Subject: Six-axis handling robot for tanks

Hello,

We supply handling equipment to machine builders, who fit it into their own production cells. Several of them build lines for water heaters and need a six-axis robot arm with a gripper, to carry empty steel tanks between stations. We expect to take 1,500 robots a year.

A tank is 400 mm across (404 mm over its seams), 1,190 mm long and weighs 13 kg. It must not drop if power or air fails. For other jobs the flange must carry 50 kg, tool included, with the centre of gravity 240 mm in front of it. The wrist centre should reach 1.85 m from the swing axis. Stations stand all round, so the robot must swing a full turn. We need 160°/s on the three main axes, 220°/s on the wrist axes, and a return to the same point within ±0.3 mm.

The machine frames have eight M20 threads: 168 and 240 mm in front of the swing axis and 135 and 215 mm behind it, each 216 mm to either side. Tools fit ISO 9409-1-80-6-M8. The builders provide a 4 kVA drive cabinet for 400 V motors, and air at 6 bar. At the elbow they want 20 spare signal wires and an air line. Robot, gripper and tank together may weigh 650 kg. It works indoors, in dust and the odd splash.

Our aim is 24,000 euros for robot and gripper, without the cabinet.

We understand that you work with iron and light-metal foundries, forges, moulders, sheet-metal and welding shops, printers of plastic parts, machinists, and a gear shop that cuts and hardens teeth but can't grind them. Painting, wiring and assembly are in your own house.

Please send us a proposal.

Regards,
Purchasing, handling systems

# The design

## What 50 kg does at full stretch

The links are 870 mm (lower arm), 210 mm up and 1,025 mm forward (forearm), and 175 mm (wrist to flange). With the shoulder 145 mm ahead of the swing axis, the wrist centre reaches 145 + 870 + √(1,025² + 210²) = 2,061 mm.

The payload alone asks:

- Bend: 50 × 9.81 × 0.415 = 204 N m
- Elbow: 50 × 9.81 × 1.461 = 717 N m
- Shoulder: 50 × 9.81 × 2.331 = 1,143 N m

With the arm's own weight, and 50 kg on top of the gripper, I estimate 1,310 N m at the elbow. About 180 kg then hangs beyond it, so the shoulder sees 1,310 + 180 × 9.81 × 0.87 + 300 for the lower arm = 3,150 N m.

## Four choices that set the layout

| Question | Chosen | Rejected, and why |
|---|---|---|
| Shoulder load | Spring balancer, 500 N m | No balancer: with 50 kg on top of the gripper, 3,150 N m exceeds the reducer's 3,136. Counterweight 250 mm behind the axis: 500 / (9.81 × 0.25) = 204 kg, which breaks the mass limit |
| Wrist motors | Behind the elbow, with three nested shafts | At the wrist: 13.8 kg × 9.81 × 0.95 m = 129 N m more. Even without the shafts' weight this uses nearly all of the elbow's 110 N m in hand |
| Swing cables | Through a 78 mm tube on the axis | Loop outside: at 250 mm radius a full turn pays out 1.57 m of cable |
| Swing stop | Lever that the turntable's dog pushes over | Fixed 20 mm post: with the 23 mm dog at 215 mm radius, only about 348° remain |

## Torque, axis by axis

| Axis | Need, N m | Motor × ratio, N m | Reducer, N m | Joint rated / peak, N m |
|---|---|---|---|---|
| Swing | acceleration | 18.6 × 140 = 2,604 | 1,960 | 1,960 / 4,900 |
| Shoulder | 2,650 after balancer | 23.6 × 140 = 3,304 | 3,136 | 2,800 / 7,000 |
| Elbow | 1,310 | 11.5 × 147 = 1,690 | 1,600 | 1,420 / 2,900 |
| Roll | 214, wrist bent 90° | 2.9 × 98.3 = 285 | 270 | 230 / 650 |
| Bend | 214: payload 204, and about 10 for the wrist's own parts beyond the axis | 2.9 × 94 = 273 | 245 | 216 / 600 |
| Twist | 56 for the tank alone, to 360°/s in 0.2 s | 2.9 × 71 = 206 | 160 | 150 / 400 |

Stretched out, I estimate 700 kg m² about the swing; 4,900 / 700 = 7 rad/s² would give full speed in 0.45 s. Held to 4 kVA, the start takes 0.9 s at least: 0.12 s up to 4,000 / 4,900 = 0.82 rad/s, then 350 × (3.14² − 0.82²) / 4,000 = 0.80 s. With one axis moving at a time, the elbow motor turns fastest: 178 / 6 × 147 = 4,361 rpm, under its 4,500. Each reducer's two main bearings carry the next link, so the joints need no others, except one on the far side of the bend joint.

## A spring drum in the arm's plane

Three nested springs, 16 N/mm together, pull a crank pin 145 mm from the shoulder axis. With the arm level they are compressed by 219 mm: 3,500 N × 142 mm lever = 500 N m. At 135° forward they are 111 mm long; the inner one is solid at 101 mm. Neighbouring springs are wound opposite ways, so their coils can't mesh. The drum limits the backward lean to 60°.

## Iron up to the elbow, aluminium beyond

A kilogram at the wrist costs 10 N m at the elbow and 19 N m at the shoulder. Elbow housing, forearm and wrist fork are therefore cast aluminium. The bend housing is the exception. Its neck is 54 mm outside and 42 mm inside, so the bend's peak gives 600,000 / 9,800 = 61 MPa before the blend raises it. A356 bears about 55 to 60 MPa in endless reversal; ductile iron bears far more.

## Gears without tooth grinding

Buying ground gears would work against the price. The 15 spur gears are hobbed to size, hardened and barrel finished, with 0.1 module of backlash so that distortion can't close it. They all sit ahead of the reducers, which divide the play. At the swing it is 0.2 / 120 / 35 × 2,061 = 0.10 mm at full reach. The six mitre gears have milled straight teeth, set by shims.

## A jaw that stays shut

A 50 mm cylinder with a 20 mm rod closes with 990 N at 6 bar. Pads set at ±35° turn that into 2,420 N of normal force, which holds 1,200 N at a friction of 0.5. I estimate the tank's worst pull at 440 N. The valve closes the jaws without power. If air fails, a check valve keeps the grip while a sprung lock seizes the rod.

## How the pieces are made

| Pieces | Material | Process and what it asks |
|---|---|---|
| Base, turntable, lower arm, cheeks, drum, bend housing | Ductile iron | Sand cast: 1.5° draft, 3 mm stock on machined faces |
| Elbow housing, forearm, fork | A356 | Sand cast with cores, then machined |
| Gears | 16MnCr5 | Hobbed or milled, hardened; bores ground |
| Long shafts, couplings | 42CrMo4 | Turned, the long shafts at their ends only; splines hobbed or broached |
| Drum lid and cap, trunnion caps, stop pivot, tool flange | C45 | Turned |
| Side covers, brackets, keepers | S235 | Laser cut, some bent: no tooling at 1,500 a year |
| Gripper plate, block, carriage, fingers | 6061-T6 | Sawn, milled or laser cut |
| Gasket, jaw pads | NBR | Die cut |

Motors with brakes and encoders, cycloidal reducers, bearings, springs, cylinder, ball rails and connectors are bought.

## Cables that twist and slide

Loose fine wires and thin cables pass the swing tube, with a loop in the base that takes the twist. They climb outside the lower arm to the elbow. The tool's cable and two hoses run in their own conduit, which slides in guides and keeps a loop behind the elbow for the roll. This pack is a wear part; its upper half parts from the lower at a coupling above the elbow.

## Building and servicing it

The turntable, with its reducer, is lowered onto the base and screwed on from below; then come lower arm, balancer, elbow and forearm. The wrist is built on a bench and plugs onto three splined shafts. With the motor plate off, the inner shafts draw out to the rear. Service loops let the connector panel come 160 mm off with nothing unplugged.

## Check against the request

| Target | Verdict |
|---|---|
| 50 kg, centre at 240 mm | Not shown: the bend's 214 of 216 N m rests on an estimate. The weight beyond its axis must be worked out, and the bend's drive enlarged if it falls short; castings to be tested |
| Reach 1.85 m | Met: 2.06 m |
| Tank 404 mm over its seams | Met: the open jaws' tips stand 2 × 149 + 117 = 415 mm apart |
| Full turn | Met: ±180° |
| 160 and 220°/s | Met on motor speed, one axis at a time: 178 and 250°/s at least. Missed by the shoulder in its heaviest lifts, which the 4 kVA limit keeps below 86°/s; the elbow's take 1,310 × 2.79 = 3.7 kW at 160°/s before losses, which take more than the 0.3 kW left: missed too, by how much is to be tested. Still open: the buyer must be asked for a stronger supply or slower heavy lifts |
| ±0.3 mm | To be tested |
| Tank held without power or air | Provided for; to be tested |
| Frame threads, tool flange | Met: M20 holes at 168, 240, −135 and −215 mm, ±216 mm; six M8 on an 80 mm circle, pilot 100 mm |
| 400 V, 4 kVA | The windings induce 370 V at 4,361 rpm; the motors' maker must confirm that 400 V also covers their drop under load. Power met by a limit: the controller in the builders' cabinet must be set to hold all drives together, losses included, to 4 kVA. Without it the shoulder, lifting at full stretch and full speed, would take 2,650 × 3.11 = 8.2 kW, and at the end of the hardest starts the swing would take 4,900 × 3.14 = 15.4 kW and the shoulder 7,000 × 3.11 = 21.8 kW. The limit softens such starts and slows such lifts to below 4,000 / 2,650 = 1.5 rad/s, or 86°/s; it stays unless the buyer can confirm that the cabinet bears all three peaks |
| 6 bar | Met: at 6 bar the grip holds 1,200 N, against 440 N estimated |
| 20 wires and air at the elbow | Met: 24 wires, one line |
| 650 kg | To be tested: 585 kg estimated |
| Dust, splashes | To be tested |
| 1,500 a year | Processes chosen for it; capacity to be tested |
| 24,000 euros | Not costed; unground gears, laser-cut sheet and bought drives serve it |

Trade-offs, and what stays open:

- The shoulder has only 5% of its rated torque in hand, and the bend 1%, both on estimated weights that must be firmed up before release.
- The bend's far side is closed by a sealed bearing alone, so I claim no IP class. If dust or water gets past it in the test, it needs a lip seal.
- Unground gears will be louder.
- At the ends of travel the conduits bend tighter than advised, and with them on, roll and twist keep to one turn. The tight bends need longer loops or moved clamps before release.
- The aluminium castings need T6 treatment from outside.
- A few thick places in the castings have no chill; the first ones must be sectioned, and chills added where they are porous.
- A crash at full speed crushes the stop pads. Whether the stops behind them then hold, at the swing against 700 × 3.14² / 2 = 3,450 J, has yet to be calculated.
- Cut edges are broken by hand, on bare pieces too, and before any paint or zinc, as a note on each drawing must ask (it isn't in the model yet): left sharp, they would cut hands and cables.

design.py (build123d, millimetres) builds the pieces and their assembly, and ends with product, the parts list, where each made piece names the folder of its shop programs. Part 1 of 6:

FILE: design.py
"""Six-axis handling robot for 50 kg, with spring balancer, dress pack and a clamp gripper that holds a tank.

A casting is drawn in the frame of its link: x forward, y to the left, z up or along the lower arm."""
import math
from bisect import bisect
from functools import cache
from itertools import accumulate
from typing import NamedTuple

from build123d import *

# ---------------------------------------------------------------- axes and pose
SHOULDER_X, SHOULDER_Z = 145, 540
LOWER_ARM, ELBOW_OFFSET, FOREARM, WRIST_LENGTH = 870, 210, 1025, 175
SWING, LEAN, RISE, ROLL, TWIST = -30, -34, -34, 18, -4
ROLL_ZERO = 90              # the bend axis then lies level
ANCHOR_DEPTH = 31           # of the anchor bolts in the machine frame

BASE = Pos(0, 0, ANCHOR_DEPTH) * Rot(0, 0, 90)
TABLE = BASE * Rot(0, 0, SWING)
ARM_ON_TABLE = Pos(SHOULDER_X, 0, SHOULDER_Z) * Rot(0, LEAN, 0)
ARM = TABLE * ARM_ON_TABLE
ELBOW_ON_ARM = Pos(0, 0, LOWER_ARM) * Rot(0, -RISE, 0)
ELBOW = ARM * ELBOW_ON_ARM
WRIST_ON_ELBOW = Pos(FOREARM, 0, ELBOW_OFFSET) * Rot(ROLL, 0, 0)
WRIST = ELBOW * WRIST_ON_ELBOW                              # at the wrist centre; z is the bend axis
FLANGE = WRIST * Pos(WRIST_LENGTH, 0, 0) * Rot(TWIST, 0, 0)

# ---------------------------------------------------------------- standards
PITCH = {3: 0.5, 4: 0.7, 5: 0.8, 6: 1, 8: 1.25, 10: 1.5, 12: 1.75, 16: 2, 20: 2.5}
CLEARANCE = {3: 3.4, 4: 4.5, 5: 5.5, 6: 6.6, 8: 9, 10: 11, 12: 13.5, 16: 17.5, 20: 22}
HEAD = {3: 5.5, 4: 7, 5: 8.5, 6: 10, 8: 13, 10: 16, 12: 18, 16: 24, 20: 30}      # ISO 4762
HEX_KEY = {3: 2.5, 4: 3, 5: 4, 6: 5, 8: 6, 10: 8, 12: 10, 16: 14, 20: 17}
BUTTON = {4: (7.6, 2.2, 2.5), 5: (9.5, 2.75, 3), 6: (10.5, 3.3, 4)}              # ISO 7380: head, height, key
DRAFT, STOCK = 1.5, 3       # of the castings: degrees, and machining stock
SLIP, TIGHT = 0.05, 0.02    # a spigot is so much under its bore, a pressed bearing so much over
BOND = 0.03                 # play of a seat that is bonded with retaining compound
# Screws are class 12.9 at reducers and stops, else 8.8 or A2. All but the earth screws go in with thread locker, which also seals their holes where these open into a grease room;
# motor flanges and the covers of gear rooms go on with liquid gasket
LEAD = 0.5                  # lead-in chamfer
SLOT_PLAY = 0.5             # of a dowel along its slot, each way
CENTRE_HOLE = 3             # depth of a 60 degree centre
SHIM = 0.5                  # DIN 988, 0.3 to 0.7: one sets each mitre gear on its cone, and a second one or a wave spring takes up the difference
PLUG, PLUG_PITCH, PLUG_LENGTH, PLUG_TAPER = 10, 1, 8, 1 / 16      # grease plugs DIN 906: the taper thread comes tight and seals in a parallel one
PLUG_PROUD, PLUG_THREAD = 0.5, 9
END_WASHER, SWING_WASHER = (6.6, 28, 3), (9, 42, 4)      # on the ends of the motors' shafts
END_SCREWS = {END_WASHER: ("Pinion screw", 6, 16, "ISO7380"), SWING_WASHER: ("Swing pinion screw", 8, 25, "ISO4762")}


def up(z, x=0, y=0):
    return Plane((x, y, z), (1, 0, 0), (0, 0, 1))


def down(z, x=0, y=0):
    return Plane((x, y, z), (1, 0, 0), (0, 0, -1))


def right(y, x=0, z=0):
    return Plane((x, y, z), (1, 0, 0), (0, -1, 0))


def left(y, x=0, z=0):
    return Plane((x, y, z), (1, 0, 0), (0, 1, 0))


def front(x, y=0, z=0):
    return Plane((x, y, z), (0, 1, 0), (1, 0, 0))


def back(x, y=0, z=0):
    return Plane((x, y, z), (0, 1, 0), (-1, 0, 0))


def polar(radius, angle):
    return radius * math.cos(math.radians(angle)), radius * math.sin(math.radians(angle))


def circle_of(radius, count, start=0):
    return [polar(radius, start + 360 * k / count) for k in range(count)]


def grid(us, vs):
    return [(u, v) for u in us for v in vs]


def rectangle(u0, u1, v0, v1, radius=0):
    return [(u0, v0, radius), (u1, v0, radius), (u1, v1, radius), (u0, v1, radius)]


def mirrored(half):
    """An outline that is symmetric about its first axis."""
    return half + [(c[0], -c[1], *c[2:]) for c in reversed(half) if c[1]]


def tube(bore, outside, z0, z1, edge=0):
    """The half section of a ring or pin, with its edges broken."""
    r, R = bore / 2, outside / 2
    outer = [(R - edge, z0), (R, z0 + edge), (R, z1 - edge), (R - edge, z1)] if edge else [(R, z0), (R, z1)]
    return outer + ([(r + edge, z1), (r, z1 - edge), (r, z0 + edge), (r + edge, z0)] if edge and r else [(r, z1), (r, z0)])


class Holes(NamedTuple):
    """Like holes that go into the plane "at": drilled, reamed, tapped (d is the thread) or sunk with a flat floor."""
    at: Plane
    spots: list
    d: float
    depth: float
    kind: str = "drill"
    fine: float = 0         # the pitch of a fine thread

    @property
    def pitch(self):
        return self.fine or PITCH[self.d]

    def points(self):
        return [self.at.from_local_coords(spot) for spot in self.spots]

    def seen_from(self, seat):
        return self._replace(at=Plane(getattr(seat, "location", seat).inverse() * self.at.location))

    def hole_and_slot(self):
        """For a piece that slips over two dowels: a round hole places it, and a slot that points at that hole keeps it from turning."""
        first, second = self.points()
        return self._replace(spots=self.spots[:1]), Slot(Plane(second, first - second, self.at.z_dir), self.d, self.depth)


class Slot(NamedTuple):
    """A dowel's slot, which goes into the plane "at" and lies along its x."""
    at: Plane
    width: float
    depth: float

    def points(self):
        return [self.at.origin]

    def corners(self):
        half = self.width / 2
        return rectangle(-half - SLOT_PLAY, half + SLOT_PLAY, -half, half, half)


class Ports(NamedTuple):
    """Grease ports: drilled through into the gear room, and tapped no deeper than their plugs need."""
    at: Plane
    spots: list
    depth: float

    def drilled(self):
        return Holes(self.at, self.spots, PLUG - PLUG_PITCH, self.depth)

    def tapped(self):
        return Holes(self.at, self.spots, PLUG, PLUG_THREAD, "tap", PLUG_PITCH)


def port_holes(*sets):
    return [holes for ports in sets for holes in (ports.drilled(), ports.tapped())]


class Seat(NamedTuple):
    """A round machined face on the plane "at", cleared for "height" above it; a bore that fits has a lead-in."""
    at: Plane
    d: float
    height: float
    lead: float = 0


class Screws(NamedTuple):
    """A bolted joint: the heads bear on the plane "at", and clamp a thickness "grip"."""
    name: str
    at: Plane
    spots: list
    m: int
    length: int
    grip: float
    finish: str = "blackened steel"
    standard: str = "ISO4762"

    def clear(self, under=0):
        return Holes(self.at.offset(-under), self.spots, CLEARANCE[self.m], self.grip - under)

    def sunk(self, depth):
        return Holes(self.at.offset(depth), self.spots, HEAD[self.m] + (1 if self.m < 8 else 2), depth, "sink")

    def tapped(self, through=0):
        depth = (through or self.length - self.grip) + 2 * PITCH[self.m]
        return Holes(self.at.offset(-self.grip), self.spots, self.m, math.ceil(depth), "tap")


class Motor(NamedTuple):
    """An AC servo motor with brake and absolute encoder; its flange lies on z = 0, its shaft points to +z."""
    name: str
    kilowatts: float
    torque: float
    square: float
    length: float
    flange: float
    pilot: float
    bolt_circle: float
    m: int
    shaft: float
    shaft_length: float
    key: float
    kg: float
    collar: float = 0       # height of the shaft's shoulder; such a shaft has a tapped end
    washer: tuple = END_WASHER
    longer: float = 0       # the long version of a frame has so much more stack, and the same brake and encoder

    def end_screw(self, seat, height):
        """It clamps a pinion that ends at this height against the shoulder."""
        top = height + self.washer[2]
        name, m, length, standard = END_SCREWS[self.washer]
        return Screws(name, seat.offset(top), [(0, 0)], m, length, top - self.shaft_length, standard=standard)

    def screws(self, name, seat, length):
        return Screws(name, seat.offset(-self.flange).reverse(), circle_of(self.bolt_circle / 2, 4, 45), self.m, length, self.flange)

    def stations(self):
        """Where the winding, the brake and the encoder end."""
        return [-round(self.length * share) - self.longer for share in (0.58, 0.82, 1)]

    def sockets(self):
        """The mouths of the power and the encoder socket, which face +x."""
        winding, brake, end = self.stations()
        return (self.square / 2 + 12, 0, (winding + brake) / 2), (self.square * 0.34 + 12, 0, (brake + end) / 2)


class Reducer(NamedTuple):
    """A cycloidal reducer with its two main bearings; the output face lies on z = 0, the rest below it."""
    name: str
    rating: str
    hub: float              # diameters: output, case ahead of the flange, flange, spigot behind it, bore
    nose: float
    flange: float
    spigot: float
    bore: float
    steps: tuple            # depths of the case's face, the flange's two faces and the end
    kg: float
    shares: tuple = (0.3, 0.6)      # of the mass, in case and output
    face_ring: float = 0            # inside diameter of the O-ring in the output face of an open unit
    passages: float = 0             # radius of the three openings in its carrier, by which the grease passes the discs
    passage: float = 16             # their diameter


class Gear(NamedTuple):
    """A spur gear with its teeth from z = 0 to "width", on a turned blank."""
    module: float
    teeth: int
    width: float
    bore: float
    key: float = 0
    thinning: float = 0.05  # of each tooth, in modules

    @property
    def tip(self):
        return self.module * (self.teeth + 2) / 2

    @property
    def root(self):
        return self.tip - 2.25 * self.module

    @property
    def backlash(self):
        return self.thinning * self.module

    def blank(self, hub, below, above):
        r, h = self.bore / 2, hub / 2
        lower = [(h - LEAD, -below), (h, LEAD - below), (h, 0)] if below else []
        top = self.width + above
        upper = [(h, self.width), (h, top - LEAD), (h - LEAD, top)] if above else []
        return [*lower, (self.tip, 0), (self.tip, self.width), *upper, (r + LEAD, top), (r, top - LEAD), (r, LEAD - below), (r + LEAD, -below)]


def centres(a, b):
    return a.module * (a.teeth + b.teeth) / 2


def meshed(pinion, wheel, toward, wheel_turn=0):
    """The turn at which a pinion meshes with a wheel, from which it lies in the direction "toward"."""
    return toward + 180 + 180 / pinion.teeth - (wheel_turn - toward) * wheel.teeth / pinion.teeth


def key_top(bore, key):
    """The floor of a hub's keyway, from the axis (DIN 6885)."""
    return bore / 2 + {4: 1.8, 6: 2.8, 8: 3.3, 10: 3.3}[key]


BLUE, BLACK = "#2a62d4 paint", "#17181b paint"

# ---------------------------------------------------------------- motors, reducers, bearings
# All are wound for 1.4 N m/A and 4500 rpm: the fastest, the elbow's at 4360 rpm, induces 370 V.
TORQUE_CONSTANT, VOLTS = 1.4, 400
SWING_MOTOR = Motor("Swing motor", 3.0, 18.6, 180, 230, 18, 114.3, 200, 12, 35, 60, 10, 19.5, 13, SWING_WASHER)
SHOULDER_MOTOR = Motor("Shoulder motor", 3.7, 23.6, 180, 254, 18, 114.3, 200, 12, 35, 72, 10, 23.5)
ELBOW_MOTOR = Motor("Elbow motor", 1.8, 11.5, 130, 198, 12, 110, 145, 8, 22, 36, 6, 14.0, 6, longer=35)
WRIST_MOTOR = Motor("Wrist motor", 0.9, 2.9, 90, 165, 10, 80, 100, 6, 19, 40, 6, 4.6, 6)
ROLL_MOTOR = WRIST_MOTOR._replace(name="Roll motor", shaft_length=60)
SWING_REDUCER = Reducer("Swing reducer", "hollow size 200C, 35:1, 1960 N m", 260, 284, 347, 280, 126, (8, 68, 98, 108), 52, face_ring=175, passages=76)
SHOULDER_REDUCER = Reducer("Shoulder reducer", "size 320E, 141:1, 3136 N m", 254, 280, 325, 260, 54, (8, 65, 95, 113), 44, face_ring=155, passages=42)
ELBOW_REDUCER = Reducer("Elbow reducer", "size 160N, 49:1, 1600 N m", 180, 222, 310, 226, 38, (8, 26, 50, 78), 22, face_ring=65, passages=25.5, passage=7)
ROLL_REDUCER = Reducer("Roll reducer", "hollow size 140, 59:1, 270 N m", 104, 124, 160, 124, 45, (8, 13, 30, 60), 5.5)      # the wrist's three come greased and sealed
BEND_REDUCER = Reducer("Bend reducer", "size 25N, 41:1, 245 N m", 80, 124, 172, 124, 25, (17, 28, 38, 65), 5.0, (0.55, 0.38))
TWIST_REDUCER = Reducer("Twist reducer", "size 110, 31:1, 160 N m", 84, 106, 134, 100, 25, (3, 8, 20, 50), 3.2)
SWING_RATIO, SHOULDER_RATIO, ELBOW_RATIO, ROLL_RATIO, BEND_RATIO, TWIST_RATIO = 35, 141, 49, 59, 41, 31
BEARINGS = {6002: (15, 32, 9), 6004: (20, 42, 12), 6005: (25, 47, 12), 6006: (30, 55, 13), 6201: (12, 32, 10), 6302: (15, 42, 13), 6801: (12, 21, 5), 6812: (60, 78, 10),
            6900: (10, 22, 6), 6901: (12, 24, 6), 6905: (25, 42, 9), 6908: (40, 62, 12)}
NEEDLES = {"Bend": (25, 32, 16), "Twist": (12, 16, 14)}      # sealed drawn cups, which let their shafts float
RACEWAYS = {axis: size[0] - TIGHT for axis, size in NEEDLES.items()}      # the ball bearings slip over these
RINGS = {12: (11.5, 1), 15: (14.3, 1), 20: (19, 1.2), 25: (23.9, 1.2), 40: (37.5, 1.75)}      # DIN 471: groove and thickness
SHIMS = {12: 18, 15: 21, 20: 28, 25: 35}
MOTOR_PILOT = 4             # height of a motor's spigot
HUB_PILOT = (36, 3)         # on the outputs of the bend and twist reducers
INPUT_RACE = -30            # where a reducer's input is located
PASSAGE_ANGLE = 60
ELBOW_WELL = (60, 4)        # a recess in the elbow reducer's output face leads the grease from the inlet to its openings
SHOULDER_WINDOWS = Holes(down(-SHOULDER_REDUCER.steps[3]), circle_of(SHOULDER_REDUCER.passages, 8, 22.5), 24, 5)      # through the end of its case: they meet the openings at any lean
O_RING = 3                  # cord of the rings on the main reducers' spigots and output faces

# ---------------------------------------------------------------- base
FOOT = mirrored([(285, 215, 10), (250, 250, 10), (135, 250, 10), (115, 238, 10), (-80, 238, 10), (-100, 250, 10), (-230, 250, 10), (-255, 225, 10)])
FOOT_RELIEF, FOOT_TOP = 4, 32
ANCHOR_FACE, ANCHOR_WASHER = FOOT_TOP - 1, (21, 34, 3)
ANCHORS = Screws("Anchor bolt", up(ANCHOR_FACE + ANCHOR_WASHER[2]), grid((-215, -135, 168, 240), (-216, 216)), 20, 65, ANCHOR_FACE + ANCHOR_WASHER[2])
# Four lifting threads lie round the centre of gravity, 120 from it at least. They take the two shipping brackets, whose fork pockets and eyes
# stand clear of the arm, 480 to each side, and which come off once the robot is anchored: 20 kN a screw at twice its weight
LIFTING_THREADS = Holes(up(ANCHOR_FACE), grid((-175, 204), (-228, 228)), 16, ANCHOR_FACE, "tap")
ANCHOR_PAD = 56
BASE_DOWELS = Holes(up(FOOT_TOP), [(255, 0), (-230, 120)], 12, FOOT_TOP, "ream")
BASE_TOP, BASE_PLATE = 160, 28      # the face that carries the swing reducer
# The swing's grease goes in behind the left band, to a well under one of the reducer's openings
SWING_INLET = Ports(Plane(Rot(0, 0, PASSAGE_ANGLE) * front(167, 0, BASE_TOP - BASE_PLATE / 2).location), [(0, 0)], 86)
GREASE_WELL = Holes(up(BASE_TOP), [polar(SWING_REDUCER.passages - 1, PASSAGE_ANGLE)], 18, 19, "sink")
HAND_HOLE = rectangle(-55, 55, 50, 120, 25)      # through each side of the dome, behind the band: the swing's cable loop is laid through them
# A plate in a recess shuts the dome from below and carries the loop; what runs down the cable tube drains through it
FLOOR_RADIUS, FLOOR_SHEET, FLOOR_RECESS = 176, 2, 8
FLOOR_SEAT = down(FLOOR_RECESS)
FLOOR_SCREWS = Screws("Floor plate screw", FLOOR_SEAT.offset(FLOOR_SHEET), circle_of(168, 6, 30), 5, 10, FLOOR_SHEET, "zinc steel", "ISO7380")
FLOOR_DRAINS = Holes(up(FLOOR_SHEET), circle_of(148, 3), 6, FLOOR_SHEET)
BOX_REAR, BOX_FRONT, BOX_HALF, BOX_FLOOR, BOX_TOP, BOX_WALL, BOX_ROOF = -405, -252, 103, 10, 272, 11, 19
BAND_RADIUS, BAND_SHEET, BAND_FROM, BAND_TO = 234.5, 1.5, 36, 248
BAND_ROWS = (55, 120, 155, 228)
SEAM = 9                    # from a seam of the band to its screws
POST_WIDTH, POST_DEPTH, POST_FACE = 30, 20, 234
POST_ANGLES = (45, 135, 225, 315)
POST_SPOTS = [polar(POST_FACE - POST_DEPTH / 2, a) for a in POST_ANGLES]
POST_SCREWS = Screws("Post screw", down(16), POST_SPOTS, 10, 35, FOOT_TOP - 1 - 16)
SKIRT_RADIUS, SKIRT_BORE, SKIRT_SHEET, SKIRT_RIM = 248, 364, 2, 250
SKIRT_TOP = BOX_TOP + SKIRT_SHEET
SKIRT_SCREWS = Screws("Skirt screw", up(SKIRT_TOP), POST_SPOTS, 6, 12, SKIRT_SHEET, BLUE, "ISO7380")
# With an axis at zero, a 6 mm setting pin passes through a pair of holes across its joint; at the wrist, two 3 mm marks stand in line.
# That finds the motor's turn, and the encoder gives the rest
HOMING_PIN, WITNESS, ZERO_ANGLE, ZERO_Z = 6, 3, -62, 282
ZERO_SEAT = Rot(0, 0, ZERO_ANGLE) * Pos(233, 0, SKIRT_TOP)
ZERO_POST = (14, 28, 32)
ZERO_SCREWS = Screws("Zero post screw", Plane(ZERO_SEAT * down(-SKIRT_SHEET).location), [(0, -8), (0, 8)], 5, 12, SKIRT_SHEET)
SWING_SEAT = down(BASE_TOP)
SWING_OUTPUT = Screws("Swing output screw", down(BASE_TOP - BASE_PLATE), [polar(110, a + b) for a in (0, 120, 240) for b in (-18, 0, 18)], 16, 50, BASE_PLATE)
CABLE_TUBE, TUBE_BORE = 85, 78
CABLE_TUBE_SECTION = [(42, -26), (CABLE_TUBE / 2 - SLIP, -24), (CABLE_TUBE / 2 - SLIP, 0), (44.5, 0), (44.5, 4), (CABLE_TUBE / 2, 4),
                      (CABLE_TUBE / 2, 176), (41.7, 179), (39.5, 179), (TUBE_BORE / 2, 178.5), (TUBE_BORE / 2, -25.5), (39.5, -26)]
TUBE_MOUTHS = [down(BASE_TOP + CABLE_TUBE_SECTION[0][1]), up(BASE_TOP + max(z for _, z in CABLE_TUBE_SECTION))]
BASE_SEATS = {"reducer seat": Seat(up(BASE_TOP), SWING_REDUCER.hub, 5, 1), "tube seat": Seat(up(BASE_TOP - BASE_PLATE - 3), CABLE_TUBE, BASE_PLATE + 3, LEAD)}
GASKET, GASKET_SHEET, PANEL_SHEET = 2, 2.5, 4      # the gasket is squeezed by a fifth
PANEL_FACE = BOX_REAR - GASKET - PANEL_SHEET
PANEL = Plane((PANEL_FACE, 0, 0), (0, -1, 0), (-1, 0, 0))      # seen from behind the robot: u to the right, v up
PANEL_SCREWS = Screws("Panel screw", PANEL, grid((-94, 94), (20, 102, 180, 262)), 5, 16, PANEL_SHEET + GASKET, "stainless steel", "ISO7380")
BOX_OUTLINE, BOX_OPENING = rectangle(-BOX_HALF, BOX_HALF, BOX_FLOOR, BOX_TOP, 6), rectangle(-85, 85, 29, 253, 10)
# Heavy-duty connectors of three sizes, so that no plug fits another socket: size, length over the screws, of the cut-out and of the hood, and place
SOCKETS = {"Power": ("16B", 103, 86, 93.5, (4, 104)), "Encoder": ("10B", 83, 65, 73, (58, 92)), "Tool": ("6B", 70, 52, 60, (-155, 78))}
SOCKET_WIDTH, SOCKET_CUTOUT, LEVER_SHEET = 43, 35, 3
SOCKET_HOLES = {name: grid((-16, 16), (-row[1] / 2, row[1] / 2)) for name, row in SOCKETS.items()}
USER_SOCKET, AIR_INLETS = (66, 168), [(-66, 160), (-32, 174)]
ROUND_SOCKET, UNION = 25, 16                                    # threads of the round sockets and of the air unions
BOARD_SIZE, BOARD_AT, BOARD_STANDOFF = (80, 44), (-36, 222), 12      # battery board
BOARD_HOLES = grid((-35, 35), (-17, 17))
BOARD_SEAT = Plane(PANEL.location * Pos(*BOARD_AT, -BOARD_STANDOFF) * Rot(0, 180, 0))
BOARD_SCREWS = Screws("Board screw", BOARD_SEAT.offset(1.6), BOARD_HOLES, 3, 6, 1.6, "zinc steel")
BATTERY_SEAT = Plane(PANEL.location * Pos(46, 222, -PANEL_SHEET) * Rot(0, 180, 0))
BATTERY_SCREWS = Screws("Battery screw", BATTERY_SEAT.offset(3), [(-32, 0), (32, 0)], 3, 6, 3, "zinc steel")
BULKHEAD_SHEET, BULKHEAD_X, BULKHEAD_Z = 3, -402, (12, 140)
BULKHEAD_LINE = [(BULKHEAD_X + 55, BOX_HALF + BULKHEAD_SHEET / 2), (BULKHEAD_X + BULKHEAD_SHEET / 2, BOX_HALF + BULKHEAD_SHEET / 2), (BULKHEAD_X + BULKHEAD_SHEET / 2, 290)]
BULKHEAD = Plane((BULKHEAD_X, 0, 0), (0, -1, 0), (-1, 0, 0))
BULKHEAD_SCREWS = Screws("Bulkhead screw", left(BOX_HALF + BULKHEAD_SHEET, BULKHEAD_X + 42), [(0, -32), (0, -125)], 6, 12, BULKHEAD_SHEET)
TOOL_AIR = [(-240, 85), (-212, 52)]
SOCKET_PLANES = {name: Plane((BULKHEAD if name == "Tool" else PANEL).location * Pos(*row[4])) for name, row in SOCKETS.items()}
PANEL_SOCKETS = ("Power", "Encoder")
SOCKET_SCREWS = {name: Screws("Socket screw", SOCKET_PLANES[name].offset(4), SOCKET_HOLES[name], 4, 8, 4, "zinc steel") for name in PANEL_SOCKETS}
BACK_SHELL, SHELL_GLAND = 24, 12      # it seals the tool socket from behind, and takes its screws
SHELL_SCREWS = Screws("Back shell screw", SOCKET_PLANES["Tool"].offset(4), SOCKET_HOLES["Tool"], 4, 16, 4 + BULKHEAD_SHEET, "zinc steel")
SPARE_SCREW = Screws("Spare screw", BULKHEAD, [(-276, 122)], 4, 6, 0, "zinc steel", "ISO7380")
DRESS_PORT = Holes(left(BOX_HALF, -318, 85), [(0, 0)], 36, BOX_WALL)
TOOL_CABLE, TOOL_HOSE = 6.5, 8
DRESS_WAYS = {"air": (-10, TOOL_HOSE), "cable": (0, TOOL_CABLE), "vent": (10, TOOL_HOSE)}      # the grommet seals on each line by itself
# A wall shuts the box off from the duct. On it a split frame seals and grips both bundles; its screws face the panel's opening
DUCT_FLOOR, ENTRY = 24, back(BOX_FRONT - BOX_WALL, 0, 80)
ENTRY_WINDOW, ENTRY_FRAME, ENTRY_DEPTH = rectangle(-43, 43, -22, 22, 10), rectangle(-60, 60, -34, 34, 6), 14
ENTRY_WAYS = {"robot": (-18, 28), "dress": (24, 16)}      # place and bore
ENTRY_SCREWS = Screws("Entry frame screw", ENTRY.offset(ENTRY_DEPTH), grid((-52, 52), (-26, 26)), 5, 25, ENTRY_DEPTH, "zinc steel")
SIDE_COVERS = {"Upper side cover": (-1, -315, 136, BAND_TO), "Lower side cover": (-1, -378, BAND_FROM, 135), "Left side cover": (1, -262, BAND_FROM, BAND_TO)}
LID_SHEET = 5
LID_TOP = BOX_TOP + LID_SHEET
# The hard stops bear the drives' peak torque. The controller's limits and the brakes act first: a crash at full speed crushes the pads.
STOP_PIVOT, STOP_LEVER, STOP_LEVER_Z, STOP_SWING = -375, (173, 24, 15), 294, 12      # the lever: length, radius of the eye, thickness
STOP_NOSE, STOP_BLOCK_HEIGHT, STOP_BLOCK_AT = 22, 33, (-360, 76)
STOP_BLOCK = mirrored([(130, STOP_NOSE, 3), (55, STOP_NOSE, 10), (45, 27, 3), (-45, 27, 3)])      # its nose backs the lever close to the dog
STOP_PAD, STOP_PAD_AT = (70, 25, 10), (92, 20.5)
STOP_SCREWS = Screws("Stop block screw", up(LID_TOP + 21), grid([STOP_BLOCK_AT[0] + x for x in (-29, 31, 88)], (-STOP_BLOCK_AT[1], STOP_BLOCK_AT[1])), 12, 40, 21 + LID_SHEET, BLUE)
STOP_DOWEL, STOP_DOWELS = (16, 30), Holes(up(BOX_TOP), grid((STOP_BLOCK_AT[0] + 62,), (-STOP_BLOCK_AT[1], STOP_BLOCK_AT[1])), 16, 12, "ream")
LEVER_PLAY = 1.2            # under its washer, for plate as rolled and painted
PIVOT_TOP = STOP_LEVER_Z + STOP_LEVER[2] + LEVER_PLAY
PIVOT, PIVOT_FOOT = 25, BOX_TOP - 5      # its spigot in the roof takes the shear
PIVOT_SEAT = Holes(up(BOX_TOP, STOP_PIVOT), [(0, 0)], PIVOT, BOX_TOP - PIVOT_FOOT + 1, "sink")
STOP_PIVOT_SECTION = [(12, PIVOT_FOOT), ((PIVOT - SLIP) / 2, PIVOT_FOOT + LEAD), ((PIVOT - SLIP) / 2, LID_TOP), (20, LID_TOP), (20, STOP_LEVER_Z), ((PIVOT - SLIP) / 2, STOP_LEVER_Z),
                      ((PIVOT - SLIP) / 2, PIVOT_TOP - LEAD), (12, PIVOT_TOP), (CLEARANCE[12] / 2, PIVOT_TOP), (CLEARANCE[12] / 2, PIVOT_FOOT)]
PIVOT_WASHER = (13, 37, 3)
PIVOT_SCREW = Screws("Pivot screw", up(PIVOT_TOP + PIVOT_WASHER[2], STOP_PIVOT), [(0, 0)], 12, 65, PIVOT_TOP + PIVOT_WASHER[2] - BOX_TOP + PIVOT_SEAT.depth, "zinc steel")
# Protective earth: each screw presses its ring on a toothed washer and bare iron. The second, in the box, is bonded to the bar on the panel
EARTH_WASHER = (6.4, 11, 0.7)
EARTH_SCREWS = [Screws("Earth screw", plane.offset(EARTH_WASHER[2]), [(0, 0)], 6, 12, EARTH_WASHER[2], "zinc steel") for plane in (up(FOOT_TOP - 1, -240, -178), back(BOX_FRONT - BOX_WALL, 55, 190))]
EARTH_BAR, EARTH_WAYS, EARTH_BAR_SEAT = (12, 88, 10), range(-28, 29, 8), Plane(PANEL.location * Pos(-52, 88, -PANEL_SHEET) * Rot(0, 180, 0))
EARTH_BAR_SCREWS = Screws("Earth bar screw", EARTH_BAR_SEAT.offset(EARTH_BAR[2]), [(0, -38), (0, 38)], 4, 14, EARTH_BAR[2], "zinc steel")

# ---------------------------------------------------------------- turntable and shoulder
TABLE_FACE = BASE_TOP + SWING_REDUCER.steps[2]
DECK_UNDER, DECK_TOP, PAD_TOP = 340, 360, 366
DECK = [(255, -50, 30), (255, 165, 30), (50, 165, 20), (50, 242, 25), (-152, 242, 25), (-152, 135, 20), (-255, 135, 30), (-290, 40, 20), (-290, -45, 20),
        (-235, -100, 30), (-235, -268, 10), (-15, -268, 10), (-15, -150, 30), (70, -112, 30), (205, -112, 30)]
SWING_CASE = Screws("Swing case screw", down(BASE_TOP + SWING_REDUCER.steps[1]), circle_of(158, 12, 5), 12, 50, 30)
CENTRE_GEAR, SWING_PINION = Gear(2, 120, 24, 98), Gear(2, 30, 26, SWING_MOTOR.shaft, SWING_MOTOR.key)
CENTRE_GEAR_Z, GEAR_ROOM_TOP = 292, 322
CENTRE_SCREWS = Screws("Centre gear screw", up(CENTRE_GEAR_Z + 17), circle_of(56, 8), 6, 30, 17)
SWING_SEAL = (CABLE_TUBE, 105, 12)
SWING_MOTOR_ANGLE = 110
SWING_MOTOR_AT = polar(centres(CENTRE_GEAR, SWING_PINION), SWING_MOTOR_ANGLE)
SWING_MOTOR_SEAT = Plane((*SWING_MOTOR_AT, PAD_TOP), (-1, 0, 0), (0, 0, -1))
SWING_MOTOR_SCREWS = SWING_MOTOR.screws("Swing motor screw", SWING_MOTOR_SEAT, 35)
SWING_PINION_END, SWING_RECESS = PAD_TOP - CENTRE_GEAR_Z + 1, (44, 12)      # from the motor's flange; the end washer lies in a recess
SWING_PINION_SCREW = SWING_MOTOR.end_screw(SWING_MOTOR_SEAT, SWING_PINION_END - SWING_RECESS[1])
SWING_PINION_TURN = meshed(SWING_PINION, CENTRE_GEAR, SWING_MOTOR_ANGLE)
CHEEK_RIGHT, CHEEK_LEFT, CHEEK_RADIUS = 7, 40, 138
SHOULDER_SEAT = left(CHEEK_RIGHT, SHOULDER_X, SHOULDER_Z)
SHOULDER_OUTPUT = Screws("Shoulder output screw", left(CHEEK_LEFT, SHOULDER_X, SHOULDER_Z), [polar(108, a + b) for a in (0, 90, 180, 270) for b in (-15, 0, 15)], 16, 55, CHEEK_LEFT - CHEEK_RIGHT, BLUE)
SHOULDER_MOTOR_SEAT = Plane((SHOULDER_X, CHEEK_LEFT, SHOULDER_Z), (0, 0, -1), (0, -1, 0))
SHOULDER_MOTOR_SCREWS = SHOULDER_MOTOR.screws("Shoulder motor screw", SHOULDER_MOTOR_SEAT, 35)
BUFFER = (40, 30, 10)       # at shoulder and elbow, cast lugs meet urethane pads on a cast block, one to two degrees past each end of the range
SHOULDER_RANGE, ELBOW_RANGE = (-60, 135), (-80, 161)
SHOULDER_STOPS, SHOULDER_STOP_RADII = (261, 279), (176, 208)      # the pads' faces, about the shoulder axis
STOP_LUGS = (SHOULDER_STOPS[0] + SHOULDER_RANGE[0] - 1, SHOULDER_STOPS[1] + SHOULDER_RANGE[1] + 1 - 360)

# ---------------------------------------------------------------- balancer
TRUNNION_X, TRUNNION_Z, BALANCER_Y = -280, 535, -150
CRANK, CRANK_ANGLE, CRANK_PIN = 145, 188, 20      # the crank pin on the lower arm's hub
CRANK_AT = polar(CRANK, CRANK_ANGLE)
CRANK_WAY = (ARM_ON_TABLE * Pos(CRANK_AT[0], BALANCER_Y, CRANK_AT[1])).position - Vector(TRUNNION_X, BALANCER_Y, TRUNNION_Z)
BALANCER = TABLE * Plane((TRUNNION_X, BALANCER_Y, TRUNNION_Z), (0, 1, 0), CRANK_WAY).location      # z points at the crank pin, x along the trunnions
DRUM_RADIUS, DRUM_BORE, DRUM_REAR, DRUM_FLOOR, DRUM_FRONT = 112, 196, -180, 197, 212
DRUM_TAPER, DRUM_NOSE, SPRING_SEAT = 80, 80, 75      # behind the cheek the drum tapers, to clear the arm as it leans back
TRUNNION, TRUNNION_SHOULDER, TRUNNION_END = 30, 122, 135
DRUM_LID, BUSH_SEAT, DRUM_BUSH = 16, 34, (30.14, 34.08, 40)      # pressed in, the bush closes to 30.07
DRUM_SCREWS = Screws("Drum lid screw", down(DRUM_REAR - 9), circle_of(101, 8, 22.5), 6, 25, 9, BLUE)
DRUM_MOUTH, DRUM_CAP, DRUM_CAP_BOSS = 191, (94, 5), (32, 5)
DRUM_CAP_SCREWS = Screws("Drum cap screw", down(DRUM_REAR - DRUM_LID - DRUM_CAP[1]), circle_of(36, 4, 45), 6, 12, DRUM_CAP[1], BLUE)
ROD, ROD_LENGTH, ROD_EYE, PISTON = 30, 400, 45, 14      # inside the drum
ROD_FRONT = CRANK_WAY.length - ROD_EYE
ROD_REAR = ROD_FRONT - ROD_LENGTH
PISTON_SECTION = [(74, -PISTON + 5), (SPRING_SEAT, -PISTON + 6), (SPRING_SEAT, 4), (74, 5), (40, 5), (40, 12), (38, 14), (15.5, 14), (15.05, 13.5), (15.05, 0), (8.75, 0), (8.75, -PISTON + 5)]
PISTON_SCREW = Screws("Piston screw", down(ROD_REAR - PISTON + 5), [(0, 0)], 16, 35, PISTON - 5)
SPRING_LENGTH = round(DRUM_FLOOR - ROD_REAR - 5, 2)
# wire, outside, active coils, free length: 16 N/mm, 500 N m with the arm level; from upright to level the stress rises by 330 MPa
SPRINGS = {"outer": (10.5, 146, 7.5, 425), "middle": (9, 120, 9, 425), "inner": (7.5, 97, 11.5, 425)}
SPRING_HANDS = {"outer": "right", "middle": "left", "inner": "right"}      # neighbours are wound opposite ways, so that their coils can't mesh
ROD_THREAD, ROD_NUT, ROD_FLATS = (20, 1.5), (30, 10), (27, 15)      # ISO 12240-4; across flats and length
OUTER_CHEEK_Y, INNER_CHEEK_Y, TRUNNION_BOSS = -265, -35, 26
OUTER_CHEEK = [(-235, 343, 8), (-15, 343, 8), (20, 420, 20), (108, 420, 8), (100, 490, 45), (-12, 490, 10), (-78, 552, 25), (-262, 606, 60),
               (-345, 606, 62), (-372, 510, 62), (-275, 405, 40)]
CHEEK_PLATE = 18
OUTER_CHEEK_SCREWS = Screws("Outer cheek screw", right(OUTER_CHEEK_Y - CHEEK_PLATE + 1), [(-215, 357), (-160, 357), (-105, 357), (-50, 357)], 12, 40, CHEEK_PLATE - 1, BLUE)
OUTER_CHEEK_DOWELS = [(-190, 380), (-75, 380)]
INNER_CHEEK = [(-283, PAD_TOP - STOCK), (-162, PAD_TOP - STOCK), (-240, 594, 52), (-338, 594, 52), (-338, 500, 40), (-283, 440, 30)]
INNER_CHEEK_SCREWS = Screws("Inner cheek screw", up(PAD_TOP + 20), [(-268, 12), (-222, 12), (-178, 12)], 12, 40, 20, BLUE)
INNER_CHEEK_DOWELS = [(-245, 16), (-200, 16)]
CHEEK_SCREWS = Screws("Spare cheek screw", right(OUTER_CHEEK_Y - CHEEK_PLATE), [(2, 461), (22, 461)], 6, 12, 0, BLUE)
SHOULDER_HOME = (-70, -70)  # the setting pin, from the shoulder axis
TRUNNION_CAP_SECTION = [(27, -6), (27.5 - SLIP / 2, -5.5), (27.5 - SLIP / 2, 0), (56, 0), (56, 8), (54, 10), (38, 10), (35, 16), (0, 16), (0, 0), (23.5, 0), (23.5, -6)]
CAP_SEATS = [right(OUTER_CHEEK_Y - TRUNNION_BOSS, TRUNNION_X, TRUNNION_Z), left(INNER_CHEEK_Y + TRUNNION_BOSS, TRUNNION_X, TRUNNION_Z)]
OUTER_CAP_SCREWS, INNER_CAP_SCREWS = (Screws(f"{side} cap screw", seat.offset(4), circle_of(47, 6), 6, 16, 4, BLUE) for side, seat in zip(("Outer", "Inner"), CAP_SEATS))

# ---------------------------------------------------------------- lower arm
ARM_PARTING, ARM_WALL = -205, 12
ARM_ROWS = [(10, -122, 122, -248, -120, 6), (120, -106, 106, -250, -122, 5.5), (220, -87, 87, -253, -128, 4.5), (330, -82, 82, -256, -135, 4.5),      # height; rear, front; outer, inner; fullness
            (520, -80, 80, -261, -140, 4.5), (610, -80, 80, -261, -143, 4.5), (672, -80, 80, -258, -173, 4.5), (750, -84, 84, -249, -180, 4.5), (815, -93, 93, -243, -187, 4.5)]
ARM_PLANE = Plane((0, 0, 0), (0, 0, 1), (0, 1, 0))
HUB_RADIUS, HUB_FACE = 131, -252
HUB_FLANGE = CHEEK_RIGHT - SHOULDER_REDUCER.steps[2]
HUB_WINDOW = [(-88, 35, 40), (-30, 102, 60), (82, 104, 8), (54, 37, 20), (0, -12, 15), (-58, -12, 15)]
ROD_SLOT, ROD_SLOT_WIDTH = [(-210, 45), (-126, 45), (-116, 12, 10), (-116, -16, 10), (90, -147), (90, -200), (-210, -200)], 36
CORE_WINDOWS, CORE_WINDOW = [(30, 365), (15, 525)], (50, 90)
SHOULDER_CASE = Screws("Shoulder case screw", left(HUB_FLANGE + 30), circle_of(152, 16, 11.25 - CRANK_ANGLE), 12, 55, 30, BLUE)
TOP_RADIUS, TOP_FACE, TOP_FLOOR, TOP_SEAT = 112, -248, -222, -186
ELBOW_OUTPUT = Screws("Elbow output screw", right(TOP_FLOOR, 0, LOWER_ARM), [polar(r, a + b) for a in (35, 155, 275) for r, b in ((74, -25.5), (74, -8.5), (74, 8.5), (74, 25.5), (53, -13), (53, 13))], 12, 55, TOP_SEAT - TOP_FLOOR, BLUE)
ARM_PADS = -265

# ---------------------------------------------------------------- elbow housing and forearm
ELBOW_SEAT = right(TOP_SEAT)
CUP_FACE = TOP_SEAT + ELBOW_REDUCER.steps[2]
ELBOW_CASE = Screws("Elbow case screw", right(CUP_FACE - 13), circle_of(140, 24, 3), 10, 30, 13, BLUE)
ELBOW_HOME = Holes(right(CUP_FACE), [polar(140, 265.5)], HOMING_PIN, 24, "ream")
ELBOW_WHEEL, ELBOW_PINION = Gear(1.5, 84, 16, 25, 8), Gear(1.5, 28, 18, ELBOW_MOTOR.shaft, ELBOW_MOTOR.key)
ELBOW_GEAR_Y, ELBOW_MOTOR_Y, ELBOW_MOTOR_ANGLE = -102, -60, 18
ELBOW_MOTOR_AT = polar(centres(ELBOW_WHEEL, ELBOW_PINION), ELBOW_MOTOR_ANGLE)
ELBOW_MOTOR_SEAT = right(ELBOW_MOTOR_Y, *ELBOW_MOTOR_AT)
ELBOW_MOTOR_SCREWS = ELBOW_MOTOR.screws("Elbow motor screw", ELBOW_MOTOR_SEAT, 25)
ELBOW_PINION_END, ELBOW_RECESS = ELBOW_MOTOR_Y - ELBOW_GEAR_Y + 1, (30, 5)
ELBOW_PINION_TURN = meshed(ELBOW_PINION, ELBOW_WHEEL, ELBOW_MOTOR_ANGLE)
WEB_FACE, ELBOW_PARTING = -132, -118
ELBOW_LANDS, ELBOW_STOP_RADII, LAND_TOP, RIB_TOP = (4, 85), (163, 205), -166, -136      # the housing's stop faces, and the rib on the lower arm
ELBOW_STOPS = (ELBOW_LANDS[1] + ELBOW_RANGE[1] + 1, ELBOW_LANDS[0] + ELBOW_RANGE[0] - 1 + 360)
CASE_REAR, CASE_FRONT, NOSE = 112, 255, 315
CASE = [(-108, 128, 22), (0, 125, 200), (108, 128, 22), (108, 275, 30), (62, 360, 25), (0, 361.6, 200), (-62, 360, 25), (-108, 275, 30)]
CASE_ROOM = [(-45, 143, 30), (45, 143, 30), (95, 180, 20), (95, 250, 20), (38, 349, 30), (-38, 349, 30), (-95, 250, 20), (-95, 180, 20)]
CASE_RIB, CASE_RIB_X = [(-104, 268), (-102, 322, 8), (-70, 330), (-70, 268)], (182, 202)
ELBOW_BRIDGE, BRIDGE_FACE = rectangle(116, 186, 30, 135, 8), -64      # it joins the motor's pad to the gear case and its rib
CASE_TOP, MOTOR_PLATE = 364, 12
PLATE_SCREWS = Screws("Motor plate screw", back(CASE_REAR - MOTOR_PLATE), [(s * y, -z) for y, z in ((85, 146), (30, 135.5), (91, 282), (60, 337)) for s in (-1, 1)], 6, 25, MOTOR_PLATE, BLUE)
PLATE_DOWELS = [(-66, 141), (76, 309)]
ROLL_WHEEL, ROLL_PINION = Gear(1.5, 80, 14, 0), Gear(1.5, 48, 14, WRIST_MOTOR.shaft, WRIST_MOTOR.key)
SHAFT_WHEEL, MOTOR_PINION = Gear(1.5, 44, 12, 25, 4), Gear(1.5, 36, 12, WRIST_MOTOR.shaft, WRIST_MOTOR.key)
TWIST_WHEEL = SHAFT_WHEEL._replace(bore=12)
TWIST_GEAR_X, BEND_GEAR_X, ROLL_GEAR_X, TUBE_BEARING_X = 115, 129, 149, 160
MOTOR_FACE = CASE_REAR - MOTOR_PLATE
PINION_REAR = MOTOR_FACE + WRIST_MOTOR.collar
SHAFT_TURN = ROLL - ROLL_ZERO      # of the keyways in the three long shafts
WRIST_DRIVES = {"roll": (ROLL_PINION, ROLL_WHEEL, 90, ROLL_GEAR_X, 0), "bend": (MOTOR_PINION, SHAFT_WHEEL, 0, BEND_GEAR_X, -90),
                "twist": (MOTOR_PINION, TWIST_WHEEL, 180, TWIST_GEAR_X, 90)}      # pinion, wheel, direction, station, way of the sockets
WRIST_MOTOR_AT = {axis: front(MOTOR_FACE, 0, ELBOW_OFFSET).location * Pos(*polar(centres(p, w), a)) for axis, (p, w, a, _, _) in WRIST_DRIVES.items()}
WRIST_MOTOR_SCREWS = [WRIST_MOTOR.screws("Wrist motor screw", Plane(seat), 20) for seat in WRIST_MOTOR_AT.values()]
PINION_ENDS = {"roll": ROLL_GEAR_X + ROLL_PINION.width, "bend": BEND_GEAR_X + MOTOR_PINION.width, "twist": BEND_GEAR_X + MOTOR_PINION.width}
WRIST_MOTORS = {"roll": ROLL_MOTOR, "bend": WRIST_MOTOR, "twist": WRIST_MOTOR}
PINION_SCREWS = {"Elbow": ELBOW_MOTOR.end_screw(ELBOW_MOTOR_SEAT, ELBOW_PINION_END - ELBOW_RECESS[1]),
                 **{axis.title(): motor.end_screw(Plane(WRIST_MOTOR_AT[axis]), PINION_ENDS[axis] - MOTOR_FACE) for axis, motor in WRIST_MOTORS.items()}}
FOREARM_AXIS = front(0, 0, ELBOW_OFFSET)
FOREARM_END, FOREARM_SPIGOT, ROLL_SPIGOT = 757, 120, 104
FOREARM_OUTSIDE = [(88, NOSE + 15), (69, NOSE + 15, 2), (68, 400, 200), (60, 480, 200), (60, FOREARM_END - 15, 3), (82, FOREARM_END - 15)]
FOREARM_SCREWS = Screws("Forearm screw", FOREARM_AXIS.offset(NOSE + 15), circle_of(78, 12, 15), 8, 30, 15, BLUE)
ROLL_FACE = FOREARM - 160
ROLL_SEAT = FOREARM_AXIS.offset(ROLL_FACE)
ROLL_HOUSING_END = ROLL_FACE - ROLL_REDUCER.steps[2]
WRIST_SCREWS = Screws("Wrist screw", FOREARM_AXIS.offset(FOREARM_END - 15).reverse(), circle_of(70, 8, 22.5), 8, 30, 15, BLUE)
ROLL_CASE = Screws("Roll case screw", FOREARM_AXIS.offset(FOREARM_END + 20).reverse(), circle_of(70, 8), 6, 70, ROLL_HOUSING_END - FOREARM_END - 20)
SHAFT_BEARING_X, SHAFT_SEAL = NOSE - 10, (42, 55, 7)
# The roll wheel slides onto a spline and a pilot of its tube, up to a shoulder. With the motor plate off, the three wheels and the two inner shafts
# draw out to the rear; the forearm comes off forward, and its bearing and seal lie behind a screwed keeper
ROLL_SHOULDER, ROLL_PILOT, KEEPER = 199, (39, 12), 2
TUBE_KEEPER_SCREWS = Screws("Tube keeper screw", FOREARM_AXIS.offset(SHAFT_BEARING_X - KEEPER).reverse(), circle_of(38, 4, 45), 4, 10, KEEPER, standard="ISO7380")
KEY, KEY_LENGTH, KEY_DEPTH = 4, 14, 2.5      # DIN 6885 A 4 x 4 x 14

# ---------------------------------------------------------------- wrist
CROSS_PINION, WRIST_WHEEL = Gear(1.5, 32, 10, 15, KEY), Gear(1.5, 60, 10, 20, KEY)
IDLER, SPINDLE_WHEEL = CROSS_PINION._replace(bore=32, key=0), WRIST_WHEEL._replace(bore=12)
TWIST_CROSS = -centres(CROSS_PINION, WRIST_WHEEL)
BEND_CROSS = TWIST_CROSS - centres(CROSS_PINION, IDLER)
MITRE_MODULE, MITRE_TEETH, MITRE_RADIUS, MITRE_BACKLASH = 2, 19, 19.6, 0.05
MITRE_FRONT, MITRE_BACK, MITRE_COLLAR, MITRE_HUB = 14, 22.5, 24, 31      # from the apex
MITRE_BORE = 40             # the bores that the mitre gears pass

POCKET_FLOOR, TWIST_LAYER, BEND_LAYER, FORK_UNDER, COVER_UNDER = -48, -64, -77, -74, -90
FORK_REAR, FORK_ARM_TOP, RING_UNDER, RING_TOP, CAP_TOP = ROLL_FACE - FOREARM, -36, 46, 58, 110
FORK_SIDE = mirrored([(60, 60, 59), (-22, 60, 40), (-75, 39, 60), (-156, 39, 25)])
FORK_WEB, FORK_HAUNCH = mirrored([(-46, 30), (-62, 55), (-138, 26)]), 20      # it leads the bend reducer's ring into the body
GEAR_POCKET = mirrored([(49.5, 49.5, 49), (-20, 49.5, 40), (-72, 28.5, 60), (-145.5, 28.5, 24)])
COVER_SCREWS = Screws("Wrist cover screw", down(COVER_UNDER + 5), mirrored([polar(54.7, 22), polar(54.7, 72), (-40, 47), (-90, 33.7), (-140, 29)]), 4, 20, 11, BLUE)
COVER_DOWELS = [polar(54.7, 47), (-115, -33.7)]
KEEPER_CIRCLE = 51
CROSS_KEEPER_SCREWS = Screws("Cross keeper screw", down(POCKET_FLOOR - KEEPER, (TWIST_CROSS + BEND_CROSS) / 2), [(0, -19), (0, 19)], 4, 10, KEEPER, standard="ISO7380")
SLEEVE_KEEPER_SCREWS = Screws("Sleeve keeper screw", down(POCKET_FLOOR - KEEPER), circle_of(KEEPER_CIRCLE / 2, 4, 45), 4, 10, KEEPER, standard="ISO7380")
BARREL_FLOOR, BARREL_RADIUS, TWIST_FACE, HAND_TOP, HAND_UNDER = 102, 67, 160, 30, -34
HAND_RADIUS, HAND_NECK, HAND_BLEND = 40, 27, 6      # the peak of the bend puts 90 MPa into the blend, half of what the iron bears without end
SPINDLE_KEEPER_SCREWS = SLEEVE_KEEPER_SCREWS._replace(name="Spindle keeper screw", at=front(BARREL_FLOOR + KEEPER))
BARREL_END = TWIST_FACE - TWIST_REDUCER.steps[2]
ROLL_OUTPUT = Screws("Roll output screw", back(FORK_REAR - 50), [polar(40, a + b) for a in (45, 135, 225, 315) for b in (-15, 15)], 8, 70, 50)      # 2.5 d in the aluminium
BEND_SEAT, TWIST_SEAT = down(HAND_TOP), front(TWIST_FACE)
BEND_OUTPUT = Screws("Bend output screw", up(HAND_TOP + 58), circle_of(30, 8)[1:], 8, 70, 58)
BEND_CASE = Screws("Bend case screw", down(RING_UNDER), mirrored([polar(76, a) for a in range(36, 133, 24)]), 6, 35, 22, BLUE)
TWIST_CASE = Screws("Twist case screw", front(BARREL_END + 12), circle_of(59, 12, 15), 5, 25, 12)
FLANGE_BACK = TWIST_FACE - WRIST_LENGTH
TWIST_OUTPUT = Screws("Twist output screw", front(-8.5), circle_of(33.5, 6, 90)[1:], 8, 16, -8.5 - FLANGE_BACK)
TOOL_PILOT, TOOL_BORE, TOOL_CIRCLE = 100, 50, 80      # tool flange ISO 9409-1-80-6-M8
TOOL_DOWEL = [polar(TOOL_CIRCLE / 2, 90)]
FLANGE_DOWEL = Holes(front(FLANGE_BACK), [polar(30.5, 90)], 6, 8, "ream")
# The wrist is a unit with its own inputs. It plugs onto three splined shafts, which slide in their couplings as the forearm warms.
# The slenderest, the twist rod, runs at 3490 rpm and would whirl at 4700.
SPLINES = {axis: Gear(0.8, teeth, 16, 0, thinning=0.03) for axis, teeth in (("Roll", 46), ("Bend", 28), ("Twist", 12))}
SPLINE_ENDS, SPLINE_GAP = {"Roll": ROLL_FACE - 42, "Bend": ROLL_FACE - 87, "Twist": ROLL_FACE - 114}, 2
RUN_OUT, TAIL_RUN_OUT = 13, 9       # room for the hob, on the long shafts and on the wrist's inputs
COUPLINGS = {"Bend": 29, "Twist": 16}
BEND_TAIL, TWIST_TAIL = (SPLINE_ENDS[axis] + SPLINE_GAP - FOREARM - apex for axis, apex in (("Bend", BEND_CROSS), ("Twist", TWIST_CROSS)))      # from their apexes
ROD_BEARING_X, ROD_NOSE, HEAD_BEARING = CASE_REAR - BEARINGS[6901][2], -61, -21.5
WAVE_SPRING, WAVE_SHEET = (19.5, 23.5, 1.5), 0.25      # behind the rear bearing, which floats; it holds the three wheels forward
NOSE_SPRING = (18, 21.5, 1.5)      # ahead of the nose bearing, which floats; it holds both input mitres back on their shims, as their thrust does
CROSS_RING = -76 - SHIM            # on the twist cross shaft

# ---------------------------------------------------------------- gripper and tank
ADAPTER, NECK, NECK_WALL, NECK_END, NECK_MITRE = 30, 130, 17, 190, 35
TOOL_SCREWS = Screws("Tool screw", front(ADAPTER - 11), circle_of(TOOL_CIRCLE / 2, 6), 8, 30, ADAPTER - 11)
NECK_SCREWS = Screws("Neck screw", back(10), circle_of((NECK - NECK_WALL) / 2, 6, 30), 6, 35, ADAPTER - 10)
GRIPPER_ON_FLANGE = Pos(NECK_END, 0, 0) * Rot(0, 0, NECK_MITRE)
GRIPPER = FLANGE * GRIPPER_ON_FLANGE
GRIPPER_PLATE, GRIPPER_OUTLINE = 12, rectangle(-472, 92, -104, 104, 6)
GRIPPER_WINDOWS = [rectangle(-232, -185, -71, -15, 8), rectangle(-173, -105, -71, -15, 8)]
GRIPPER_SCREWS = Screws("Gripper screw", front(GRIPPER_PLATE), grid((-14, 4, 22), (-55.5, 55.5)), 6, 25, GRIPPER_PLATE, "zinc steel")
NECK_DOWELS = Holes(back(ADAPTER), [polar((NECK - NECK_WALL) / 2, a) for a in (0, 165)], 6, 11, "ream")      # uneven, so that neck and plate go on one way only
MITRE_DOWELS = Holes(front(0), [(-32, -50), (40, 46)], 6, 11, "ream")
TANK_AT, TANK_RADIUS, TANK_SHELL, TANK_END = (265, -137), 200, 485, 595
JAW_ANGLE, JAW_PAD, JAW_SHEET, JAW_LEVELS, JAW_STROKE = 35, 8, 12, (-40, 40), 125      # the jaws lie behind the plate
# At 6 bar the cylinder closes with 990 N, so the pads hold 1200 N at a friction of 0.5. The 13 kg tank, for which the gripper is made, pulls 440 N at most.
CYLINDER_BORE, CYLINDER_ROD, AIR_BAR = 50, 20, 6
JAW_RESERVE = 8             # of the stroke is left when the pads meet the tank; open, the tips stand 415 apart
PAD_LENGTH, FINGER_SLOT = 50, (JAW_SHEET + 0.7, 15)      # the slots take plate as rolled; the screws clamp each finger to the floor
JAW_ROOT = TANK_RADIUS + 4      # from the tank's middle to the face that a finger is screwed to
FIXED_ROOT, MOVING_ROOT = TANK_AT[1] + JAW_ROOT, TANK_AT[1] - JAW_ROOT
FINGER_SCREWS = [Screws(name, plane, grid((GRIPPER_PLATE + 13, GRIPPER_PLATE + 37), JAW_LEVELS), 6, 55, 42, "zinc steel") for name, plane in
                 (("Fixed finger screw", left(FIXED_ROOT + 42)), ("Moving finger screw", right(MOVING_ROOT - 42)))]
JAW_BLOCK = (50, 40, 190)
JAW_BLOCK_BACK = FIXED_ROOT + FINGER_SLOT[1]
JAW_BLOCK_SCREWS = Screws("Jaw block screw", back(0, FIXED_ROOT - 12.5), [(0, -82), (0, 82)], 10, 35, GRIPPER_PLATE, "zinc steel")
CYLINDER_BODY, CYLINDER_X, CYLINDER_HEAD = (38, JAW_STROKE + 150, 96), GRIPPER_PLATE + 19, JAW_BLOCK_BACK - JAW_BLOCK[1]
CYLINDER_SCREWS = Screws("Cylinder screw", left(JAW_BLOCK_BACK, CYLINDER_X), grid((-9, 9), (-20, 20)), 8, 55, JAW_BLOCK[1], "zinc steel")
# Two ball rails of size 20 take the moving jaw's 230 N m, a third of their rating, and stiffen the plate between the jaws.
RAIL, RAIL_LEVELS, RUNNER = (20, 17.5, 508), (-82, 82), (44, 30, 92)      # width, height, length
RUNNER_Y, RUNNER_TOP = MOVING_ROOT + 39, GRIPPER_PLATE + RUNNER[1]
GUIDE_RAIL_SCREWS = Screws("Guide rail screw", front(GRIPPER_PLATE + 9), [(CYLINDER_HEAD - 14 - 60 * k, z) for z in RAIL_LEVELS for k in range(9)], 5, 20, 9, "zinc steel")
CARRIAGE_DECK, CARRIAGE_LUG, CARRIAGE_BACK = 16, (45, 116), MOVING_ROOT - FINGER_SLOT[1]
CARRIAGE_SCREWS = Screws("Carriage screw", front(RUNNER_TOP + 10), [(RUNNER_Y + y, z + dz) for z in RAIL_LEVELS for y, dz in grid((-25, 25), (-16, 16))], 5, 16, 10, "zinc steel")
ROD_SCREW = Screws("Cylinder rod screw", right(CARRIAGE_BACK, CYLINDER_X), [(0, 0)], 10, 60, CARRIAGE_LUG[0], "zinc steel")
GRIPPER_UNITS = {"Pressure switch": (-160, 55, (45, 62, 66)), "Valve": (-286, 0, (62, 52, 150)), "Sensor box": (-405, 28, (40, 76, 100))}      # y, z and size, on the plate's back
UNIT_SCREWS = Screws("Unit screw", back(-4), [(y, -z + s * (size[2] / 2 + 7)) for y, z, size in GRIPPER_UNITS.values() for s in (-1, 1)], 5, 12, 4, "zinc steel")

# ---------------------------------------------------------------- cable brackets and clamps
BRACKET = 5                 # their sheet, as thick as the M5 threads in it
TRUNK, SLEEVE, CONDUIT, GUIDE_BORE, THIN_CONDUIT, DRESS_BUNDLE = 34, 29, 39, 52, 31, 19      # bores of the clamps
CLAMP_FOOT, CLAMP_INSERT, CLAMP_WIDTH, CLAMP_LOW, CLAMP_HIGH = 5, 9, 26, 27, 77
TWIN_HOLES, SINGLE_HOLES = [(0, -37), (0, 37)], [(0, -31), (0, 31)]
TABLE_BRACKET_Y = OUTER_CHEEK_Y - CHEEK_PLATE - 12
TABLE_BRACKET = [(-235, 345, 8), (-30, 345, 8), (-20, 322, 6), (150, 328, 8), (180, 352, 8), (115, 400, 8), (115, 446, 6), (0, 446, 6), (-10, 412, 6), (-95, 412, 6), (-110, 474, 6), (-212, 474, 6), (-235, 412, 6)]
TABLE_BRACKET_SCREWS = Screws("Table bracket screw", right(TABLE_BRACKET_Y - BRACKET), [(-195, 460), (-128, 460), (14, 434), (85, 436)], 8, 20, BRACKET, "zinc steel")
LOWER_PLATE, UPPER_PLATE = rectangle(-12, 112, 150, 268, 6), rectangle(-18, 80, 440, 612, 6)
ARM_PLATE_SCREWS = Screws("Arm plate screw", right(ARM_PADS - BRACKET), [(2, 165), (2, 252), (52, 252), (-4, 455), (48, 455), (-4, 600)], 6, 16, BRACKET, "zinc steel")
ELBOW_BRACKET_X, ELBOW_BRACKET_Y = (160, 262), -276
ELBOW_BRACKET_LINE = [(WEB_FACE - BRACKET / 2, 205), (WEB_FACE - BRACKET / 2, 165), (ELBOW_BRACKET_Y + BRACKET / 2, 165), (ELBOW_BRACKET_Y + BRACKET / 2, 62)]
ELBOW_BRACKET_SCREWS = Screws("Elbow bracket screw", right(WEB_FACE - BRACKET), [(178, 193), (230, 193)], 8, 20, BRACKET)
TRAY = [(-48, 40, 10), (130, -50, 20), (300, -50, 10), (300, 70, 10), (110, 150, 30), (-48, 205, 10)]
TRAY_TOP = CASE_TOP + BRACKET
TRAY_SCREWS = Screws("Tray screw", up(TRAY_TOP), grid((132, 225), (-36, 36)), 6, 12, BRACKET, standard="ISO7380")
COUPLING = [(190, TRAY_TOP), (262, TRAY_TOP), (275, 405, 8), (320, 440, 4), (296, 476, 6), (232, 462, 12), (190, 422, 8)]
COUPLING_SCREWS = Screws("Coupling screw", up(TRAY_TOP + 5), grid((202, 248), (-34, 34)), 5, 10, 5, "zinc steel")
ELBOW_SOCKET, ELBOW_AIR = (50, 135), (-15, 165)      # the user's ports
OUTRIGGER_SEAT = Pos(282, -25, CASE_TOP) * Rot(0, 0, -40)
OUTRIGGER_LINE = [(-14, -BRACKET / 2), (35, -BRACKET / 2), (105, -57), (180, -57)]
OUTRIGGER_SCREWS = Screws("Outrigger screw", Plane(OUTRIGGER_SEAT * Pos(0, 0, BRACKET)), [(0, -12), (0, 12)], 5, 10, BRACKET, standard="ISO7380")
GUIDE_LINE, GUIDE_X = [(108 + BRACKET / 2, 272), (108 + BRACKET / 2, 200), (208, 200)], (150, 245)      # on the far side
